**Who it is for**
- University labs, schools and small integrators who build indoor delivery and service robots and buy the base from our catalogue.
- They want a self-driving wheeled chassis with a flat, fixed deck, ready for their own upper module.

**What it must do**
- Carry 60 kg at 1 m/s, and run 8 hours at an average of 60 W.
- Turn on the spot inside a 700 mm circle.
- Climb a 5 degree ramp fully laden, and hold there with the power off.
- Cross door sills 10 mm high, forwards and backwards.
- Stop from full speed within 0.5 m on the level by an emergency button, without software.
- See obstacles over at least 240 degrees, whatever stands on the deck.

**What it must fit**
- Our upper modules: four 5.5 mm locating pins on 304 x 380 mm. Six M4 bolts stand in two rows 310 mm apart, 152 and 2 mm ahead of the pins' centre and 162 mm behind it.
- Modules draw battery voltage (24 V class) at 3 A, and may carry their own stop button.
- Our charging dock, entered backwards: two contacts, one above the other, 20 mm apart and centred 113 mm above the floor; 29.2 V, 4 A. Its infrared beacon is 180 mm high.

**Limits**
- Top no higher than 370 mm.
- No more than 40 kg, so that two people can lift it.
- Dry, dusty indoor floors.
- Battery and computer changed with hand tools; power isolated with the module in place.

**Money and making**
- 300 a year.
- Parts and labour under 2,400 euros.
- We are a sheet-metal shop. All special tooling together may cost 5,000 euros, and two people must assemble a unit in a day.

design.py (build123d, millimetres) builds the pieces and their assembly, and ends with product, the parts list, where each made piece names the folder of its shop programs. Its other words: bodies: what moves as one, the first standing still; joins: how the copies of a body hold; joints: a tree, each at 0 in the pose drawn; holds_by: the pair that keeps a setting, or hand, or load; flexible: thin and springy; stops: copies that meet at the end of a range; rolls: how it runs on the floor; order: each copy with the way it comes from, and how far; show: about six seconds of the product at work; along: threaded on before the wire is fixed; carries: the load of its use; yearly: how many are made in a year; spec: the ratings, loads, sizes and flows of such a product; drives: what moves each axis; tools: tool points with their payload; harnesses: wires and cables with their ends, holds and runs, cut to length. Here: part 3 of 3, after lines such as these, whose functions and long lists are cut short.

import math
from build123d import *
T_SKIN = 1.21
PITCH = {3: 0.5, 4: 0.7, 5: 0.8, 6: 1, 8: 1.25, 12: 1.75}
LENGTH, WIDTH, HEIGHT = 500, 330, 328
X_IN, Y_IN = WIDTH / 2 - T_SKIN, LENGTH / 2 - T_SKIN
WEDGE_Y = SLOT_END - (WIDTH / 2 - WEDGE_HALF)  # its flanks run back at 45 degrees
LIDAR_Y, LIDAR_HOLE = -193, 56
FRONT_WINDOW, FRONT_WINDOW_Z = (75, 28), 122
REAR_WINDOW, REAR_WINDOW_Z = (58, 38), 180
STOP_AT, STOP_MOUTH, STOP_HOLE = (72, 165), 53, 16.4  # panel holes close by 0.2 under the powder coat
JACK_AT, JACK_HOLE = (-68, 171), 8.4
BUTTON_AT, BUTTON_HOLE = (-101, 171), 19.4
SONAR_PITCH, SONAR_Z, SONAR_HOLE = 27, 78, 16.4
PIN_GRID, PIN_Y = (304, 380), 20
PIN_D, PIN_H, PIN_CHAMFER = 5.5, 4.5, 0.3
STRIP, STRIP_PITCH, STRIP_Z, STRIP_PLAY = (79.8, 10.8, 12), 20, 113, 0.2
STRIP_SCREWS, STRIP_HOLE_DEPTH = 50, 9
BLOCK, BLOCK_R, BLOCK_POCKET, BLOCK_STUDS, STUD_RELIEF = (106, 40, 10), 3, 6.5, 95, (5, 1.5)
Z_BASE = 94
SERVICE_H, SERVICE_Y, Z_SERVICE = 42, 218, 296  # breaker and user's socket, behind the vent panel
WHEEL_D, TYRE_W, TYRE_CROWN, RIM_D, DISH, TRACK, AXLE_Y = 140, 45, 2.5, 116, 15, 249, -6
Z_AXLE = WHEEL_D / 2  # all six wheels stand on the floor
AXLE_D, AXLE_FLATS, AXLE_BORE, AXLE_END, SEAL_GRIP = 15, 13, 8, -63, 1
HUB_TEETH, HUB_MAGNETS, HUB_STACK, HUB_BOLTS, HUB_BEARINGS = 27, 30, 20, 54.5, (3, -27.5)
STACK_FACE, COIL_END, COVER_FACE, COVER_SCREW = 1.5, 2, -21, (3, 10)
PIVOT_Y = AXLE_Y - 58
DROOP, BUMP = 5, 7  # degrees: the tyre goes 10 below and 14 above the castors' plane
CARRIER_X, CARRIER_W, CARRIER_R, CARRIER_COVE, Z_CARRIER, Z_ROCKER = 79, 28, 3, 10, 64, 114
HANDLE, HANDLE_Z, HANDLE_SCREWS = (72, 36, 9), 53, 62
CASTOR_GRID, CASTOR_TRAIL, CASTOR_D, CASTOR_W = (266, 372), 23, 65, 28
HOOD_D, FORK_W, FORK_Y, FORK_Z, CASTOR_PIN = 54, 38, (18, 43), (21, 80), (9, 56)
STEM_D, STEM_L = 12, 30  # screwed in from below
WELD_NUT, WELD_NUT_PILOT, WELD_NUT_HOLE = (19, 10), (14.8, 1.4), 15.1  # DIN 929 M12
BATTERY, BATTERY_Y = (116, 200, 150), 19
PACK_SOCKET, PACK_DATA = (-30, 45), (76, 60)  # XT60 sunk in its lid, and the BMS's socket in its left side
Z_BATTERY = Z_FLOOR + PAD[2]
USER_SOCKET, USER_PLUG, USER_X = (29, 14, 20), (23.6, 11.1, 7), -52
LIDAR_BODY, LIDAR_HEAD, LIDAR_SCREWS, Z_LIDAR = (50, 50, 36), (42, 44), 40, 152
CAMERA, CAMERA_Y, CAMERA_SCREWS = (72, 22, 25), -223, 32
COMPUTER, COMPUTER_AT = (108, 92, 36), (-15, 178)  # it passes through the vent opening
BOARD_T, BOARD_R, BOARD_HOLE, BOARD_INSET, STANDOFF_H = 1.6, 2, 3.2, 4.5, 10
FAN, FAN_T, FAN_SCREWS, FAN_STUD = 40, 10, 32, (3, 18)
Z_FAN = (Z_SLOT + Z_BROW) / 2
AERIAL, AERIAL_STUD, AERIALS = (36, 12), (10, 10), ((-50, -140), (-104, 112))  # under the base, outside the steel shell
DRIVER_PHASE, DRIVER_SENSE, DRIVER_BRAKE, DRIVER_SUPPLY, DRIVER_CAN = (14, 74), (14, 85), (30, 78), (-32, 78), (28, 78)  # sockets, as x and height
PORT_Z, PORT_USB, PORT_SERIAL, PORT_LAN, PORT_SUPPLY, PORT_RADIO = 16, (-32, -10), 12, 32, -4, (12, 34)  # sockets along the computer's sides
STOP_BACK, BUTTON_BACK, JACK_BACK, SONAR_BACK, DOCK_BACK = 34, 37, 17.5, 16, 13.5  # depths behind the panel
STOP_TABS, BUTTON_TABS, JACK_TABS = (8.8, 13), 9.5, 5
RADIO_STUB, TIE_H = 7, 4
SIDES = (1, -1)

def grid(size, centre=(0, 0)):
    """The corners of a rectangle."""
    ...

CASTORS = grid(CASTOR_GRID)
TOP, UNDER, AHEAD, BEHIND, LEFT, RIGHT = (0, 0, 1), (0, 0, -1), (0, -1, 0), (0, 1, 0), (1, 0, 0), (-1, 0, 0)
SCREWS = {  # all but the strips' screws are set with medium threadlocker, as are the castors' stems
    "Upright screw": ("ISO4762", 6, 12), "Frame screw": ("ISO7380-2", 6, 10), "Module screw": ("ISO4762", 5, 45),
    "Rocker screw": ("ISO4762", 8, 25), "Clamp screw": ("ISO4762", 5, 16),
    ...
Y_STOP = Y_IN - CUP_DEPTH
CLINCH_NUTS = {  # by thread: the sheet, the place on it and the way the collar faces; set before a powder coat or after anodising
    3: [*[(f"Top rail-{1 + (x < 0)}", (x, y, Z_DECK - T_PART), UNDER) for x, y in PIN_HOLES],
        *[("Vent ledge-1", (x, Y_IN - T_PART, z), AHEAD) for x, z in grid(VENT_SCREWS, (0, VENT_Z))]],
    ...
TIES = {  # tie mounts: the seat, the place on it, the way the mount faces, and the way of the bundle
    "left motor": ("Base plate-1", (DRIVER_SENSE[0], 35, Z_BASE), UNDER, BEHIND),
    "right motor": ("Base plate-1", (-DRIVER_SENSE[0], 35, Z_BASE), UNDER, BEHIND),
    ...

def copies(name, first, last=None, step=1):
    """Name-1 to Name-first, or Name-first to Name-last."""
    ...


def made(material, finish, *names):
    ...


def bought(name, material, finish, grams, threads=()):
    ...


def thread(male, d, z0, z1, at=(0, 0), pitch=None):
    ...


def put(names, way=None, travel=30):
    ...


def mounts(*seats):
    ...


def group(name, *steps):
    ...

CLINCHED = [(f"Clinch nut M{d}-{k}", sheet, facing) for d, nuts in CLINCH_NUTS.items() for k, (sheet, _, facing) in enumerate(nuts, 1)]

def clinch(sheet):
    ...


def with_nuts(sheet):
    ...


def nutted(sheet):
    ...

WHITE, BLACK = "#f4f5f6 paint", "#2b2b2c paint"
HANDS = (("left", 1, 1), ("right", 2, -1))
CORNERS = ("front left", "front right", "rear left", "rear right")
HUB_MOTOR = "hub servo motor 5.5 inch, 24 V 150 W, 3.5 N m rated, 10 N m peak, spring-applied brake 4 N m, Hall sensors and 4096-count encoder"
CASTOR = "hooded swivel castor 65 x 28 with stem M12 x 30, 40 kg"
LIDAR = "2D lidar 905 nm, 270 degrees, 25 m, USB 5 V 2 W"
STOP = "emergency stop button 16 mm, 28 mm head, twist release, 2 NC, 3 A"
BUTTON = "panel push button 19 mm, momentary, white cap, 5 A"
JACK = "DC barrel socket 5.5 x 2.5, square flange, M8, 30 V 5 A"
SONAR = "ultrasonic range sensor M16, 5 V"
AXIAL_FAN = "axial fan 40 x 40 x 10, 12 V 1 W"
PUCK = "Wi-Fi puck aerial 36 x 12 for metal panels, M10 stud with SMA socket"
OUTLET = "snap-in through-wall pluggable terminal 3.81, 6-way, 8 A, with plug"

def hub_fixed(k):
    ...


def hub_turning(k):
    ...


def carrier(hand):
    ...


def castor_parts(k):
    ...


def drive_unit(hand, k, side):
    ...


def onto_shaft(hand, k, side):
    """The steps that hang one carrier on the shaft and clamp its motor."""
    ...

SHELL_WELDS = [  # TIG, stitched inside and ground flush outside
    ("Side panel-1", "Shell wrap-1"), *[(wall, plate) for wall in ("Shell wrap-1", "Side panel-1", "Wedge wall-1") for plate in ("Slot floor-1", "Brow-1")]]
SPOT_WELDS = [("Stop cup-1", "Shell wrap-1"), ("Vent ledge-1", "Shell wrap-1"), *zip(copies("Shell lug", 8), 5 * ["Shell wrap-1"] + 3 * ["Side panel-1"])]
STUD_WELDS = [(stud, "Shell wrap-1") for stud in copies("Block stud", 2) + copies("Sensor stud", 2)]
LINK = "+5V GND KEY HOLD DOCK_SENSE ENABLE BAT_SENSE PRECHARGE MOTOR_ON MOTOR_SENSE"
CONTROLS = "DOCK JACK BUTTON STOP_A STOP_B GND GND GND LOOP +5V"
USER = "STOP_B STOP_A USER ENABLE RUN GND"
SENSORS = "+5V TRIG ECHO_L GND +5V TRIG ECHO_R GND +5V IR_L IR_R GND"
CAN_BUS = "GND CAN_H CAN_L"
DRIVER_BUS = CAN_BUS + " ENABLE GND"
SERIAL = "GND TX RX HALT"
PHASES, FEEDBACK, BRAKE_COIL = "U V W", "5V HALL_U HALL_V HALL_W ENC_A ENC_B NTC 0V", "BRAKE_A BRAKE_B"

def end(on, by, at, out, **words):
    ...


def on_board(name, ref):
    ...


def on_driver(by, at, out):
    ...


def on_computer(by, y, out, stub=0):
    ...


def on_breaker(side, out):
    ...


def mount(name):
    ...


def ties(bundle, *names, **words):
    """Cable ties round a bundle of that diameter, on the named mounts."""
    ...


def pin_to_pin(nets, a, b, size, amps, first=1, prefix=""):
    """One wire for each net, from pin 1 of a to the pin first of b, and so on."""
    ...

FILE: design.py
HARNESSES = [
    *[{"name": f"{hand.title()} motor", "after": "Driver screw-4",
       "ends": {"hub": end(f"Hub axle-{k}", "lead", (side * (TRACK / 2 + AXLE_END), AXLE_Y, Z_AXLE), (-side, 0, 0)),
                **{name: {**on_driver(plug, (side * x, z), AHEAD), "keyed": "tied short on its own side"}
                   for name, plug, (x, z) in (("phases", "MR30", DRIVER_PHASE), ("feedback", "JST PH 8", DRIVER_SENSE), ("brake", "JST XH 2", DRIVER_BRAKE))}},
       "holds": ties(7.5, f"{hand} motor"),
       "runs": [{"via": ["hub", 85, [side * 26, 0, 76], f"{hand} motor"], "cover": "braid"},
                [f"{hand} motor", 47, "phases"], [f"{hand} motor", 55, "feedback"], [f"{hand} motor", 60, "brake"]],
       "wires": [*pin_to_pin(PHASES, "phases", "hub", "AWG18 silicone", 6, prefix=f"M{k}_"),
                 *pin_to_pin(FEEDBACK, "feedback", "hub", "AWG28 silicone", 0.05, first=4, prefix=f"M{k}_"),
                 *pin_to_pin(BRAKE_COIL, "brake", "hub", "AWG26 silicone", 0.4, first=12, prefix=f"M{k}_")]}
      for hand, k, side in HANDS],
    {"name": "Driver supply", "after": "Board screw-9",
     "ends": {"board": on_board("Power", "J2"), "driver": {**on_driver("XT60", DRIVER_SUPPLY, BEHIND), "row": RIGHT}},
     "runs": [["board", 150, [-8, 202, 160], [-16, 222, 135], [-30, 224, 92], "driver"]],
     "wires": [["GND", "board.1", "driver.1", "AWG12 silicone black", 10], ["MOTOR", "board.2", "driver.2", "AWG12 silicone red", 10]]},
    {"name": "CAN", "after": "Board screw-9",
     "ends": {"board": on_board("Control", "J2"), "driver": on_driver("JST XH 5", DRIVER_CAN, BEHIND)},
     "runs": [{"via": ["board", 110, [45, 200, 136], [36, 215, 112], [30, 210, 83], "driver"], "cover": "twisted"}],
     "wires": pin_to_pin(DRIVER_BUS, "board", "driver", "AWG26", 0.05)},
    {"name": "Board link", "after": "Board screw-9",
     "ends": {"power": on_board("Power", "J4"), "control": on_board("Control", "J1")},
     "runs": [["power", 135, [-28, 172, 152], [15, 162, 152], "control"]],
     "wires": pin_to_pin(LINK, "power", "control", "AWG26", 0.2)},
    {"name": "Computer supply", "after": "Shelf screw-4",
     "ends": {"board": on_board("Power", "J5"), "computer": on_computer("JST VH 2", PORT_SUPPLY, RIGHT)},
     "runs": [{"via": ["board", 140, [-100, 175, 230], "computer"], "cover": "twisted"}],
     "wires": pin_to_pin("+12V GND", "board", "computer", "AWG20", 1.6)},
    {"name": "Serial line", "after": "Shelf screw-4",
     "ends": {"board": on_board("Control", "J4"), "computer": {**on_computer("JST XH 4", PORT_SERIAL, LEFT), "keyed": "label"}},
     "holds": ties(2.5, "left shelf"),
     "runs": [{"via": ["board", 83, "left shelf", 110, [72, 150, 220], [70, 188, 236], "computer"], "cover": "twisted"}],
     "wires": pin_to_pin(SERIAL.replace("TX RX", "TX>RX RX>TX"), "board", "computer", "AWG26", 0.02)},
    {"name": "Battery data", "after": "Strap screw-4",
     "ends": {"board": on_board("Control", "J6"),
              "pack": end("Battery-1", "JST XH 3", (BATTERY[0] / 2, BATTERY_Y + PACK_DATA[0], Z_BATTERY + PACK_DATA[1]), LEFT, row=BEHIND)},
     "runs": [{"via": ["board", 130, [82, 116, 156], "pack"], "cover": "twisted"}],
     "wires": pin_to_pin(CAN_BUS, "board", "pack", "AWG26", 0.05)},
    {"name": "Battery lead", "after": mount("shelf"),  # the pack is plugged in last of all
     "ends": {"pack": end("Battery-1", "XT60", (PACK_SOCKET[0], BATTERY_Y + PACK_SOCKET[1], Z_BATTERY + BATTERY[2]), TOP, row=LEFT, after="Computer screw-4"),
              "line": on_breaker(1, LEFT), "load": on_breaker(-1, RIGHT), "board": on_board("Power", "J1")},
     "holds": {**ties(5, "beam top", "beam front", "beam rear", after="Frame screw-8"), **ties(9, "shelf")},
     "runs": [["pack", 135, [10, 88, 305], "beam top", 60, "line"], ["pack", 100, [-38, 92, 302], "beam front", 105, [-96, 118, 262], "shelf"],
              ["load", 55, "beam rear", 110, [-94, 160, 268], "shelf"], ["shelf", 79, "board"]],
     "wires": [["GND", "pack.1", "board.1", "AWG12 silicone black", 14], ["CELLS", "pack.2", "line.1", "AWG12 silicone red", 14],
               ["BAT", "load.1", "board.2", "AWG12 silicone red", 14]]},
    {"name": "User outlet", "after": mount("shelf"),
     "ends": {"board": on_board("Power", "J7"),
              "socket": end("User socket-1", "pluggable 3.81 6", (USER_X, SERVICE_Y - USER_SOCKET[2], Z_SERVICE), AHEAD, row=LEFT, after="Frame screw-8")},
     "holds": ties(5, "rear upright"),
     "runs": [["board", 135, "rear upright", 110, [-106, 168, 284], [-80, 177, 298], "socket"]],
     "wires": [[net, f"board.{k}", f"socket.{pin}", *wire] for k, (net, (pin, *wire)) in enumerate(zip(USER.split(), [
         (5, "AWG24 silicone white", 0.01), (3, "AWG24 silicone yellow", 0.1), (1, "AWG20 silicone red", 3),
         (6, "AWG24 silicone blue", 0.01), (4, "AWG24 silicone orange", 0.1), (2, "AWG20 silicone black", 3)]), 1)]},
    {"name": "Front sensors", "after": mount("shelf"),
     "ends": {"lidar": end("Lidar body-1", "lead", (LIDAR_BODY[0] / 2, LIDAR_Y + 10, Z_LIDAR + 10), LEFT),
              "camera": end("Depth camera-1", "USB-C", (CAMERA[0] / 2, CAMERA_Y - CAMERA[1] / 2, FRONT_WINDOW_Z), LEFT, row=BEHIND),
              **{f"usb{k}": on_computer("USB-A", y, LEFT) for k, y in enumerate(PORT_USB, 1)}},
     "holds": {**ties(3.5, "nose"), **ties(7, "left upright", "left strap", "left bar")},
     "runs": [["lidar", 115, [66, -165, 163], "left upright"], ["camera", 85, "nose", 105, "left upright"],
              ["left upright", 105, [74, -55, 183], "left strap", 145, [92, 88, 180], "left bar"],
              ["left bar", 75, "usb1"], ["left bar", 95, "usb2"]],
     "cables": [{"kind": "USB cable", "d": 3.5, "from": sensor, "to": f"usb{k}", "amps": 0.4} for k, sensor in enumerate(("lidar", "camera"), 1)]},
    {"name": "Fan lead", "after": "Shell screw-8",
     "ends": {"fan": end("Fan frame-1", "lead", (-FAN / 2, WEDGE_Y + FAN_T - 1, Z_FAN + 8), RIGHT), "board": on_board("Power", "J6")},
     "holds": ties(2, "right upright", "right strap", "right bar"),
     "runs": [{"via": ["fan", 85, [-42, -130, 228], [-68, -120, 248], "right upright", 115, "right strap", 140, [-76, 100, 216], "right bar", 105, [-88, 135, 165], "board"],
               "cover": "twisted"}],
     "wires": pin_to_pin("+12V GND", "fan", "board", "AWG26", 0.1)},
    {"name": "Rear controls", "after": mount("right wall"),  # soldered and tied into the loose shell, its rings before their screws
     "ends": {"board": {**on_board("Power", "J3"), "after": "@shell"},
              "stop": end("Stop button contacts-1", "solder", (STOP_AT[0], Y_STOP - STOP_BACK, STOP_AT[1]), AHEAD,
                          pins={pin: [x, Y_STOP - STOP_BACK, z] for pin, (x, z) in zip(("11", "21", "12", "22"), grid(STOP_TABS, STOP_AT))}),
              "button": end("Power button body-1", "solder", (BUTTON_AT[0], LENGTH / 2 - BUTTON_BACK, BUTTON_AT[1]), AHEAD, row=LEFT, pitch=BUTTON_TABS),
              "jack": end("Charging jack-1", "solder", (JACK_AT[0], LENGTH / 2 - JACK_BACK, JACK_AT[1]), AHEAD, row=LEFT, pitch=JACK_TABS),
              **{name: end(f"Strip sleeve-{3 + s}", "ring M4", (-STRIP_SCREWS / 2, Y_IN - BLOCK[2], STRIP_Z + s * STRIP_PITCH / 2), RIGHT, row=AHEAD)
                 for name, s in zip(("plus", "minus"), SIDES)}},
     "holds": {**ties(3.5, "left wall"), **ties(5.5, "right wall"), "fork": {"at": [-90, 191, 146], "along": UNDER}},
     "runs": [["stop", 135, [56, 166, 162], [40, 190, 155], [42, 230, 144], "left wall", 102, [-10, 238, 141], "right wall"],
              ["right wall", 85, [-95, 226, 148], [-90, 202, 160], "fork", 20, "board"],
              ["plus", 47, "right wall"], ["minus", 75, [-54, 229, 115], [-54, 236, 136], "right wall"], ["button", 40, "fork"], ["jack", 65, [-78, 202, 170], "fork"]],
     "wires": [[net, f"board.{k}", *wire] for k, (net, wire) in enumerate(zip(CONTROLS.split(), [
         ("plus.1", "AWG20 silicone red", 4), ("jack.1", "AWG20 silicone red", 4), ("button.1", "AWG24 silicone green", 0.01),
         ("stop.12", "AWG24 silicone yellow", 0.1), ("stop.22", "AWG24 silicone white", 0.01),
         ("minus.1", "AWG20 silicone black", 4), ("jack.2", "AWG20 silicone black", 4), ("button.2", "AWG24 silicone black", 0.01),
         ("stop.11", "AWG24 silicone orange", 0.1), ("stop.21", "AWG24 silicone red", 0.01)]), 1)]},
    {"name": "Rear sensors", "after": "Shell screw-8",
     "ends": {"board": on_board("Control", "J3"), "dock": end("Dock sensor-1", "lead", (10, Y_IN - DOCK_BACK, REAR_WINDOW_Z), AHEAD),
              **{hand: end(f"Sonar-{k}", "lead", (side * SONAR_PITCH / 2, LENGTH / 2 - SONAR_BACK, SONAR_Z), AHEAD) for hand, k, side in HANDS}},
     "holds": ties(4.5, "floor"),
     "runs": [["left", 85, [24, 222, 92], [46, 222, 106], "floor"], ["right", 115, [-4, 220, 92], [40, 224, 108], "floor"], ["dock", 125, [18, 216, 160], [48, 218, 116], "floor"],
              {"via": ["floor", 100, [103, 204, 122], [105, 180, 142], "board"], "cover": "braid"}],
     "wires": [wire for k, name in enumerate(("left", "right", "dock"))
               for wire in pin_to_pin(" ".join(SENSORS.split()[4 * k:4 * k + 4]), name, "board", "AWG26", 0.02, first=4 * k + 1)]},
    {"name": "Aerials", "after": mount("shelf"),
     "ends": {**{f"aerial{k}": end(f"Aerial-{k}", "SMA", (x, y, Z_BASE + AERIAL_STUD[1]), TOP) for k, (x, y) in enumerate(AERIALS, 1)},
              **{f"radio{k}": on_computer("SMA", y, RIGHT, RADIO_STUB) for k, y in enumerate(PORT_RADIO, 1)}},
     "holds": {**ties(1.2, "aerial upright", "aerial strap"), **ties(2.5, "aerial bar")},
     "runs": [["aerial1", 75, [-62, -132, 150], "aerial upright", 115, "aerial strap", 135, [-95, 90, 180], "aerial bar"], ["aerial2", 90, "aerial bar"],
              ["aerial bar", 120, [-111, 135, 232], [-116, 178, 240], "radio1"], ["aerial bar", 140, [-111, 135, 232], [-120, 195, 240], "radio2"]],
     "cables": [{"kind": "coax", "d": 1.13, "from": f"aerial{k}", "to": f"radio{k}"} for k in (1, 2)]},
]

product = {
    "name": "Wheeled robot chassis",
    "yearly": 300,
    "pieces": {
        **made("steel DC01", WHITE, "Shell wrap", "Side panel", "Brow", "Slot floor", "Wedge wall", "Stop cup", "Shell lug", "Vent ledge", "Vent panel"),
        **made("mild steel S235", WHITE, "Deck", "Hatch"),
        **made("mild steel S235", BLACK, "Base plate", "Rocker arm", "Rear stay"),
        **made("steel DC01", BLACK, "Upright", "Top rail", "Cross beam", "Belly tray", "Belly door", "Wheel guard", "Tunnel",
               "Lidar stand", "Camera bracket", "Battery cradle", "Battery strap", "Service panel"),
        **made("stainless steel 303", "stainless steel", "Deck pin"),
        **made("hardened shaft steel", "steel", "Pivot shaft"),
        **made("aluminium 6061-T6", "aluminium", "Left axle carrier", "Right axle carrier", "Axle cap", "Pivot block", "Castor spacer"),
        **made("aluminium 5052-H32", "aluminium", "Computer shelf", "Left wheel housing", "Right wheel housing"),
        **made("acrylic", "#222327 plastic", "Front window", "Rear window"),  # smoked, and clear to infrared
        **made("acetal (POM)", "black plastic", "Contact block"),
        **made("copper", "copper", "Charging strip"),
        **made("rubber EPDM", "black rubber", "Battery pad"),
        **made("foam", "black rubber", "Strap pad"),  # closed-cell EPDM
        **made("FR4", "green plastic", "Power board", "Control board"),
        **{name: {"bought": f"{standard} M{d}x{length}", "finish": "zinc steel" if standard == "ISO10642" else "blackened steel"}
           for name, (standard, d, length) in SCREWS.items() if standard != "ISO7380-2"},
        **{name: bought(f"flanged button head socket screw M{d} x {length}, ISO 7380-2", "steel", "blackened steel", {4: 1.6, 6: 4.2}[d], [thread(True, d, 0, -length)])
           for name, (standard, d, length) in SCREWS.items() if standard == "ISO7380-2"},
        "Set screw": {"bought": "ISO4026 M6x10", "finish": "blackened steel"},
        "Dowel": {"bought": "ISO2338 4x12"},
        "Fan stud": {"bought": "STUD M3x18"},
        **{f"Clinch nut M{d}": {"bought": f"CLINCH M{d}"} for d in CLINCH_NUTS},
        "Stud nut": {"bought": "ISO10511 M3"},
        "Castor nut": bought("hexagon weld nut DIN 929 M12", "mild steel S235", BLACK, 16, [thread(False, STEM_D, -WELD_NUT_PILOT[1], WELD_NUT[1])]),
        "Strip sleeve": bought("brass spacer 6 x 4.2 x 3.5", "brass", "brass", 0.4),
        "Block stud": bought("weld stud M3 x 16, ISO 13918 PT, steel 4.8, copper plated", "mild steel S235", "copper plated steel", 0.8, [thread(True, 3, 2, 16)]),
        "Sensor stud": bought("weld stud M3 x 10, ISO 13918 PT, steel 4.8, copper plated", "mild steel S235", "copper plated steel", 0.5, [thread(True, 3, 2, 10)]),
        "Standoff": bought("male-female hexagon standoff M3 x 10 + 4, brass", "brass", "brass", 2,
                           [thread(True, 3, 0, -4), thread(False, 3, STANDOFF_H, STANDOFF_H - 6)]),
        "Pivot bush": bought("flanged sintered bush 15 x 21 x 15, flange 27 x 3", "sintered bronze SINT-A50, oil-soaked", "bronze, brass-coloured", 21),
        "Shim": bought("shim ring 15 x 21 x 0.5, steel, DIN 988", "steel", "steel", 0.7),
        "Circlip": {**bought("shaft circlip DIN 471 15 x 1, groove 14.3 x 1.1", "spring steel", "blackened spring steel", 0.7), "flexible": True},
        "Rocker buffer": bought("push-in urethane buffer 16 x 6 for a 5 mm hole, 90 Shore A", "polyurethane rubber", "#d8a02a rubber", 1.6),
        "Hub axle": bought(HUB_MOTOR, "steel", "steel", 110),
        "Hub brake": bought(HUB_MOTOR, "steel and copper", "zinc steel", 380),
        "Hub brake lining": bought(HUB_MOTOR, "phenolic laminate", "dark grey plastic", 9),

        "Hub brake cap": bought(HUB_MOTOR, "aluminium", BLACK, 34),
        "Hub stator": bought(HUB_MOTOR, "electrical steel", "steel", 465),
        "Hub winding": bought(HUB_MOTOR, "copper", "copper", 240),
        "Hub sensor board": bought(HUB_MOTOR, "FR4", "green plastic", 5),
        "Hub bearing inner ring": bought(HUB_MOTOR, "bearing steel", "steel", 10),  # 6002-2RS
        "Hub bearing outer ring": bought(HUB_MOTOR, "bearing steel", "steel", 20),
        "Hub rim": bought(HUB_MOTOR, "aluminium", BLACK, 270, [thread(False, 3, -16, -8, tuple(at.position)[:2]) for at in PolarLocations(HUB_BOLTS, 6)]),
        "Hub rotor": bought(HUB_MOTOR, "steel and neodymium magnets", "nickel", 230),
        "Hub cover": bought(HUB_MOTOR, "aluminium", BLACK, 98),
        "Hub cover screw": bought(HUB_MOTOR, "steel", "blackened steel", 0.7, [thread(True, COVER_SCREW[0], 0, -COVER_SCREW[1])]),
        "Hub encoder ring": bought(HUB_MOTOR, "ferrite", "dark grey plastic", 10),
        "Hub seal": bought(HUB_MOTOR, "rubber NBR", "black rubber", 1),
        "Tyre": bought(HUB_MOTOR, "rubber", "#2a2a2a rubber", 270),
        "Castor head": bought(CASTOR, "steel", BLACK, 130, [thread(True, STEM_D, Z_BASE, Z_BASE + STEM_L)]),
        "Castor fork": bought(CASTOR, "steel", BLACK, 170),
        "Castor wheel": bought(CASTOR, "polyurethane on nylon", "#2a2a2a plastic", 85),
        "Door handle": bought("tray pull handle 72 x 36, two M4", "zinc", BLACK, 50, [thread(False, 4, 0, HANDLE[2] - 2, (s * HANDLE_SCREWS / 2, 0)) for s in SIDES]),
        "Battery": bought("LiFePO4 battery pack 25.6 V 20 Ah with 30 A fuse, BMS protection, thermistor and charge counter on CAN, XT60 socket", "ABS", "#27508f plastic", 4500),
        "Breaker": bought("snap-in rocker switch with thermal circuit breaker 20 A 50 V DC, 6.3 tabs", "PBT", "black plastic", 20),
        "User socket": bought(OUTLET, "pa6", "green plastic", 7),
        "User plug": bought(OUTLET, "pa6", "green plastic", 5),
        "Servo driver": bought("two-channel hub servo driver 24 V, 2 x 15 A, 30 A peak, CAN, enable input, two brake outputs", "aluminium", "dark grey paint", 300),
        "Computer": bought("fanless navigation computer 12 V 15 W with Wi-Fi and Ethernet, flange mount", "aluminium", "grey paint", 420),
        "Lidar body": bought(LIDAR, "aluminium", "grey paint", 110, [thread(False, 3, 0, 8, at) for at in grid((LIDAR_SCREWS, LIDAR_SCREWS))]),
        "Lidar head": bought(LIDAR, "PC", "black plastic", 40),
        "Depth camera": bought("depth camera 79 x 63 degrees, USB-C 5 V 2 W", "aluminium", "dark grey paint", 60,
                               [{"male": False, "d": 3, "pitch": PITCH[3], "from": [s * CAMERA_SCREWS / 2, 0, 0], "to": [s * CAMERA_SCREWS / 2, -8, 0]} for s in SIDES]),
        "Dock sensor": bought("infrared docking sensor 5 V", "ABS", "black plastic", 12),
        "Aerial": bought(PUCK, "ABS", "black plastic", 20, [thread(True, AERIAL_STUD[0], 0, AERIAL_STUD[1], pitch=1)]),
        "Aerial nut": bought(PUCK, "brass", "nickel", 2, [thread(False, AERIAL_STUD[0], 0, 3, pitch=1)]),
        "Sonar": bought(SONAR, "PBT", "white plastic", 8, [thread(True, 16, 0, -16, pitch=1)]),
        "Sonar ring": bought(SONAR, "PBT", "white plastic", 1, [thread(False, 16, 0, 4, pitch=1)]),
        "Stop button body": bought(STOP, "pa6", "black plastic", 5, [thread(True, 16, -9.5, -0.5, pitch=1)]),
        "Stop button head": bought(STOP, "pa6", "#c8383c plastic", 6),
        "Stop button ring": bought(STOP, "pa6", "grey plastic", 1.5, [thread(False, 16, 0, 4, pitch=1)]),
        "Stop button contacts": bought(STOP, "pa6", "grey plastic", 5),
        "Power button body": bought(BUTTON, "PC", "white plastic", 10, [thread(True, 19, 0, -16, pitch=1)]),
        "Power button cap": bought(BUTTON, "PC", "white plastic", 1),
        "Power button nut": bought(BUTTON, "brass", "nickel", 4, [thread(False, 19, 0, 3, pitch=1)]),
        "Charging jack": bought(JACK, "pa6", "white plastic", 3, [thread(True, 8, 0, -13, pitch=0.75)]),
        "Charging jack nut": bought(JACK, "brass", "nickel", 0.6, [thread(False, 8, 0, 2, pitch=0.75)]),
        "Fan frame": bought(AXIAL_FAN, "PBT", "black plastic", 10),
        "Fan rotor": bought(AXIAL_FAN, "PBT", "dark grey plastic", 7),
        "Tie mount": bought("self-adhesive cable tie mount 15 x 15", "pa6", "white plastic", 0.5),
        "Edge trim": bought("edge protector strip for 5 mm plate, 98 long", "rubber EPDM", "black rubber", 3),
    },
    "bodies": {
        "frame": ["Base plate-1"],
        **{f"{hand} rocker": [carrier(hand), *[f"{name}-{k}" for name in ("Axle cap", "Rocker arm", "Castor spacer", "Castor head")], *hub_fixed(k),
                              *[copy for name in ("Pivot bush", "Dowel", "Rocker screw") for copy in copies(name, 2 * k - 1, 2 * k)], *copies("Clamp screw", 4 * k - 3, 4 * k)]
           for hand, k, _ in HANDS},
        **{f"{hand} wheel": hub_turning(k) for hand, k, _ in HANDS},
        **{f"{corner} fork": [f"Castor fork-{k}"] for k, corner in enumerate(CORNERS, 1)},
        **{f"{corner} castor wheel": [f"Castor wheel-{k}"] for k, corner in enumerate(CORNERS, 1)},
        "stop head": ["Stop button head-1"],
        "power cap": ["Power button cap-1"],
        "fan rotor": ["Fan rotor-1"],
    },
    "joins": [
        *[[a, b, "weld"] for a, b in SHELL_WELDS + SPOT_WELDS + STUD_WELDS],  # seams, spots and stud welds alike
        *[[rail, beam, "weld"] for rail in copies("Top rail", 2) for beam in copies("Cross beam", 2)],  # MIG fillets
        *[[bar, rail, "weld"] for bar in ("Rear stay-1", "Service panel-1") for rail in copies("Top rail", 2)],
        ["Breaker-1", "Service panel-1", "snap"], ["User socket-1", "Service panel-1", "snap"],
        *[[nut, "Base plate-1", "weld"] for nut in copies("Castor nut", 2)],  # projection welds
        *[[nut, sheet, "press"] for nut, sheet, _ in CLINCHED],  # clinched: the sheet flows into the shank's groove
        *[[stud, "Wedge wall-1", "press"] for stud in copies("Fan stud", 4)],  # clinched
        *[[copy, carrier(hand), "press"] for hand, k, _ in HANDS for name in ("Pivot bush", "Dowel") for copy in copies(name, 2 * k - 1, 2 * k)],
        *[[pin, "Pivot block-1", "press"] for pin in copies("Dowel", 5, 6)],
        *[[stop, "Base plate-1", "press"] for stop in copies("Rocker buffer", 4)],
        *[[pad, "Base plate-1", "glue"] for pad in copies("Battery pad", 4)], ["Strap pad-1", "Battery strap-1", "glue"],
        *[[mount(name), seat, "glue"] for name, (seat, *_) in TIES.items()],
        ["Front window-1", "Shell wrap-1", "glue"], ["Rear window-1", "Shell wrap-1", "glue"], ["Edge trim-1", "Base plate-1", "glue"],
    ],
    "joints": [
        *[{"name": f"{hand} suspension", "type": "hinge", "on": "frame", "moves": f"{hand} rocker",
           "at": [side * CARRIER_X, PIVOT_Y, Z_AXLE], "axis": [1, 0, 0], "range": [-DROOP, BUMP], "holds_by": "load"} for hand, _, side in HANDS],  # it follows the floor
        *[{"name": f"{hand} drive", "type": "hinge", "on": f"{hand} rocker", "moves": f"{hand} wheel",
           "at": [side * TRACK / 2, AXLE_Y, Z_AXLE], "axis": [1, 0, 0]} for hand, _, side in HANDS],
        *[{"name": f"{corner} swivel", "type": "hinge", "on": body, "moves": f"{corner} fork",
           "at": [x, y, FORK_Z[1]], "axis": [0, 0, 1]} for corner, body, (x, y) in zip(CORNERS, ("left rocker", "right rocker", "frame", "frame"), CASTORS)],
        *[{"name": f"{corner} castor", "type": "hinge", "on": f"{corner} fork", "moves": f"{corner} castor wheel",
           "at": [x, y - math.copysign(CASTOR_TRAIL, y), CASTOR_D / 2], "axis": [1, 0, 0]} for corner, (x, y) in zip(CORNERS, CASTORS)],
        {"name": "stop button", "type": "slide", "on": "frame", "moves": "stop head", "at": [STOP_AT[0], Y_STOP, STOP_AT[1]], "axis": [0, -1, 0], "range": [0, 4]},
        {"name": "power button", "type": "slide", "on": "frame", "moves": "power cap", "at": [BUTTON_AT[0], LENGTH / 2, BUTTON_AT[1]], "axis": [0, -1, 0], "range": [0, 2.5]},
        {"name": "fan", "type": "hinge", "on": "frame", "moves": "fan rotor", "at": [0, WEDGE_Y + FAN_T, Z_FAN], "axis": [0, 1, 0]},
    ],
    "stops": [{"joint": f"{hand} suspension", "at": angle, "between": [f"Rocker arm-{k}", f"Rocker buffer-{n}"]}
              for hand, k, _ in HANDS for angle, n in ((BUMP, 2 * k - 1), (-DROOP, 2 * k))],
    "drives": [{"joint": f"{hand} drive", "by": [f"Hub stator-{k}", f"Hub rotor-{k}"], "rated": 3.5, "peak": 10, "speed": 820, "brake": True} for hand, k, _ in HANDS],  # 1 m/s
    "rolls": {"along": [0, -1, 0], "wheels": [*[[f"{hand} drive", f"Tyre-{k}"] for hand, k, _ in HANDS],
                                              *[[f"{corner} castor", f"Castor wheel-{k}"] for k, corner in enumerate(CORNERS, 1)]]},
    "tools": [{"on": "Hatch-1", "at": [0, PIN_Y, HEIGHT], "payload_kg": 60}],
    "carries": [{"on": ["Deck-1", "Hatch-1"], "newtons": 600}],
    "spec": {"size": [WIDTH, LENGTH + STRIP[2] - BLOCK_POCKET - T_SKIN, HEIGHT + PIN_H], "volts": 25.6, "watts": 60, "run_hours": 8,
             "grams": 30000},
    "harnesses": HARNESSES,
    "order": [
        *[with_nuts(sheet) for sheet in dict.fromkeys(sheet for _, sheet, _ in CLINCHED) if sheet != "Base plate-1"],
        group("wedge", put("Wedge wall-1"), put(copies("Fan stud", 4), AHEAD)),
        group("right side", put("Side panel-1"), *[put(nutted(lug), LEFT) for lug in copies("Shell lug", 6, 8)]),
        group("weldment", put("Shell wrap-1"), put("Stop cup-1", AHEAD), put(nutted("Vent ledge-1"), AHEAD),
              put(copies("Block stud", 2) + copies("Sensor stud", 2), AHEAD), *[put(nutted(lug), UNDER) for lug in copies("Shell lug", 5)],
              {"put": ["Slot floor-1"], "path": [[0, 0, 10], [0, -245, 0]]}, put("@wedge", AHEAD, 235), put("Brow-1", TOP, 100), put("@right side", RIGHT)),
        group("contacts", put("Contact block-1"), put(copies("Charging strip", 2), BEHIND),
              put(copies("Strip sleeve", 4), AHEAD), put(copies("Strip screw", 1, 3, 2), AHEAD)),
        group("shell", put("@weldment"), put("Front window-1", BEHIND, 10), put("Rear window-1", AHEAD),
              put(["Fan frame-1", "Fan rotor-1"], BEHIND), put(copies("Stud nut", 5, 8), BEHIND),
              put(copies("Sonar", 2), BEHIND), put(copies("Sonar ring", 2), AHEAD),
              put("Charging jack-1", BEHIND), put("Charging jack nut-1", AHEAD),
              put(["Power button body-1", "Power button cap-1"], BEHIND, 45), put("Power button nut-1", AHEAD, 45),
              put(["Stop button body-1", "Stop button head-1"], BEHIND, 55), put("Stop button ring-1", AHEAD), put("Stop button contacts-1", AHEAD),
              put("@contacts", AHEAD), put("Dock sensor-1", AHEAD), put(copies("Stud nut", 4), AHEAD), *mounts("Shell wrap"), put(copies("Strip screw", 2, 4, 2), AHEAD)),
        group("top frame", put("Cross beam-1"), *[put(nutted(rail), TOP) for rail in copies("Top rail", 2)], put("Cross beam-2", UNDER),
              put("Service panel-1", TOP, 50), put("Rear stay-1", BEHIND),
              put("Breaker-1", BEHIND, 50), put(["User socket-1", "User plug-1"], BEHIND, 50), *mounts("Cross beam")),
        group("door", put("Belly door-1"), put("Door handle-1", AHEAD), put(copies("Handle screw", 2), BEHIND)),
        group("belly", put(nutted("Belly tray-1")), put("@door", AHEAD), put(copies("Door screw", 4), AHEAD)),
        group("camera", put("Camera bracket-1"), put("Depth camera-1", AHEAD), put(copies("Sensor screw", 5, 6), BEHIND)),
        group("lidar", put("Lidar stand-1"), put(["Lidar body-1", "Lidar head-1"], TOP), put(copies("Sensor screw", 4), UNDER)),
        group("strap", put("Battery strap-1"), put("Strap pad-1", UNDER)),
        *[drive_unit(*hand) for hand in HANDS],
        group("drive module", put("Pivot block-1"), put(copies("Dowel", 5, 6), TOP), put("Pivot shaft-1", LEFT, 150), put("Set screw-1", AHEAD),
              *[step for hand in HANDS for step in onto_shaft(*hand)]),
        *[group(f"{hand} front castor", put(castor_parts(k)), put(f"Castor spacer-{k}", TOP, 35)) for hand, k, _ in HANDS],

        put("Base plate-1"), put(copies("Castor nut", 2), TOP), *clinch("Base plate-1"), put("Edge trim-1", BEHIND, 45), *mounts("Base plate"),
        *[put(nutted(upright), TOP) for upright in copies("Upright", 4)], put(copies("Upright screw", 8), UNDER),
        put(copies("Rocker buffer", 4), TOP), put(copies("Aerial", 2), UNDER), put(copies("Aerial nut", 2), TOP),
        put("@drive module", UNDER, 80), put(copies("Module screw", 4), UNDER, 50),
        put(copies("Rocker arm", 2), TOP, 40), put(copies("Rocker screw", 4), TOP),
        *[put(nutted(f"{hand.title()} wheel housing-1"), TOP, 60) for hand, _, _ in HANDS], put(copies("Housing screw", 8), TOP),
        put("Servo driver-1", UNDER), put(copies("Driver screw", 4), UNDER, 40),
        put("@belly", UNDER, 100), put(copies("Belly screw", 4), UNDER),
        put(copies("Wheel guard", 2), UNDER, 100), put(copies("Guard screw", 4), AHEAD), put(copies("Guard screw", 5, 8), BEHIND),
        *[put(f"@{hand} front castor", UNDER, 40) for hand, _, _ in HANDS], *[put(castor_parts(k), UNDER, 40) for k in (3, 4)],
        put("@camera", TOP), put(copies("Stand screw", 5, 6), TOP), put("@lidar", TOP, 60), put(copies("Stand screw", 4), TOP),
        put(copies("Standoff", 9), TOP), put(["Power board-1", "Control board-1"], TOP), put(copies("Board screw", 9), TOP),
        put("Tunnel-1", UNDER, 40), put(copies("Tunnel screw", 4), UNDER),
        put(nutted("Computer shelf-1"), TOP, 130), put(copies("Shelf screw", 4), AHEAD),
        put("Battery cradle-1", TOP), put(copies("Cradle screw", 2), TOP), put(copies("Battery pad", 4), TOP), put("Battery-1", TOP, 210),
        put("@strap", TOP, 150), put(copies("Strap screw", 4), TOP),
        *mounts("Upright", "Battery", "Computer shelf"),
        put("@shell", TOP, 250), put(copies("Shell screw", 8), UNDER),
        put("@top frame", TOP, 60), put(copies("Frame screw", 8), TOP),
        put("Deck-1", TOP), put(copies("Deck pin", 4), TOP),
        {"put": ["Computer-1"], "path": [[0, 0, 15], [-COMPUTER_AT[0], 0, 0], [0, 130, 0]]}, put(copies("Computer screw", 4), TOP, 105),
        put(nutted("Hatch-1"), TOP), put(copies("Hatch screw", 4), TOP),
        put("Vent panel-1", BEHIND), put(copies("Vent screw", 4), BEHIND),
    ],
    "show": [
        {"move": {"power button": 2.5}, "seconds": 0.3},
        {"move": {"power button": 0, "roll": 120, "rear left swivel": 180, "rear right swivel": -180}, "seconds": 0.8},
        {"move": {"roll": 600, "fan": 1440}, "seconds": 1.4},
        {"move": {"roll": 480, "rear left swivel": 0, "rear right swivel": 0, "front left swivel": 180, "front right swivel": -180}, "seconds": 0.8},
        {"move": {"roll": 0, "fan": 2880}, "seconds": 1.6},
        {"move": {"stop button": 4}, "seconds": 0.3},
    ],
}
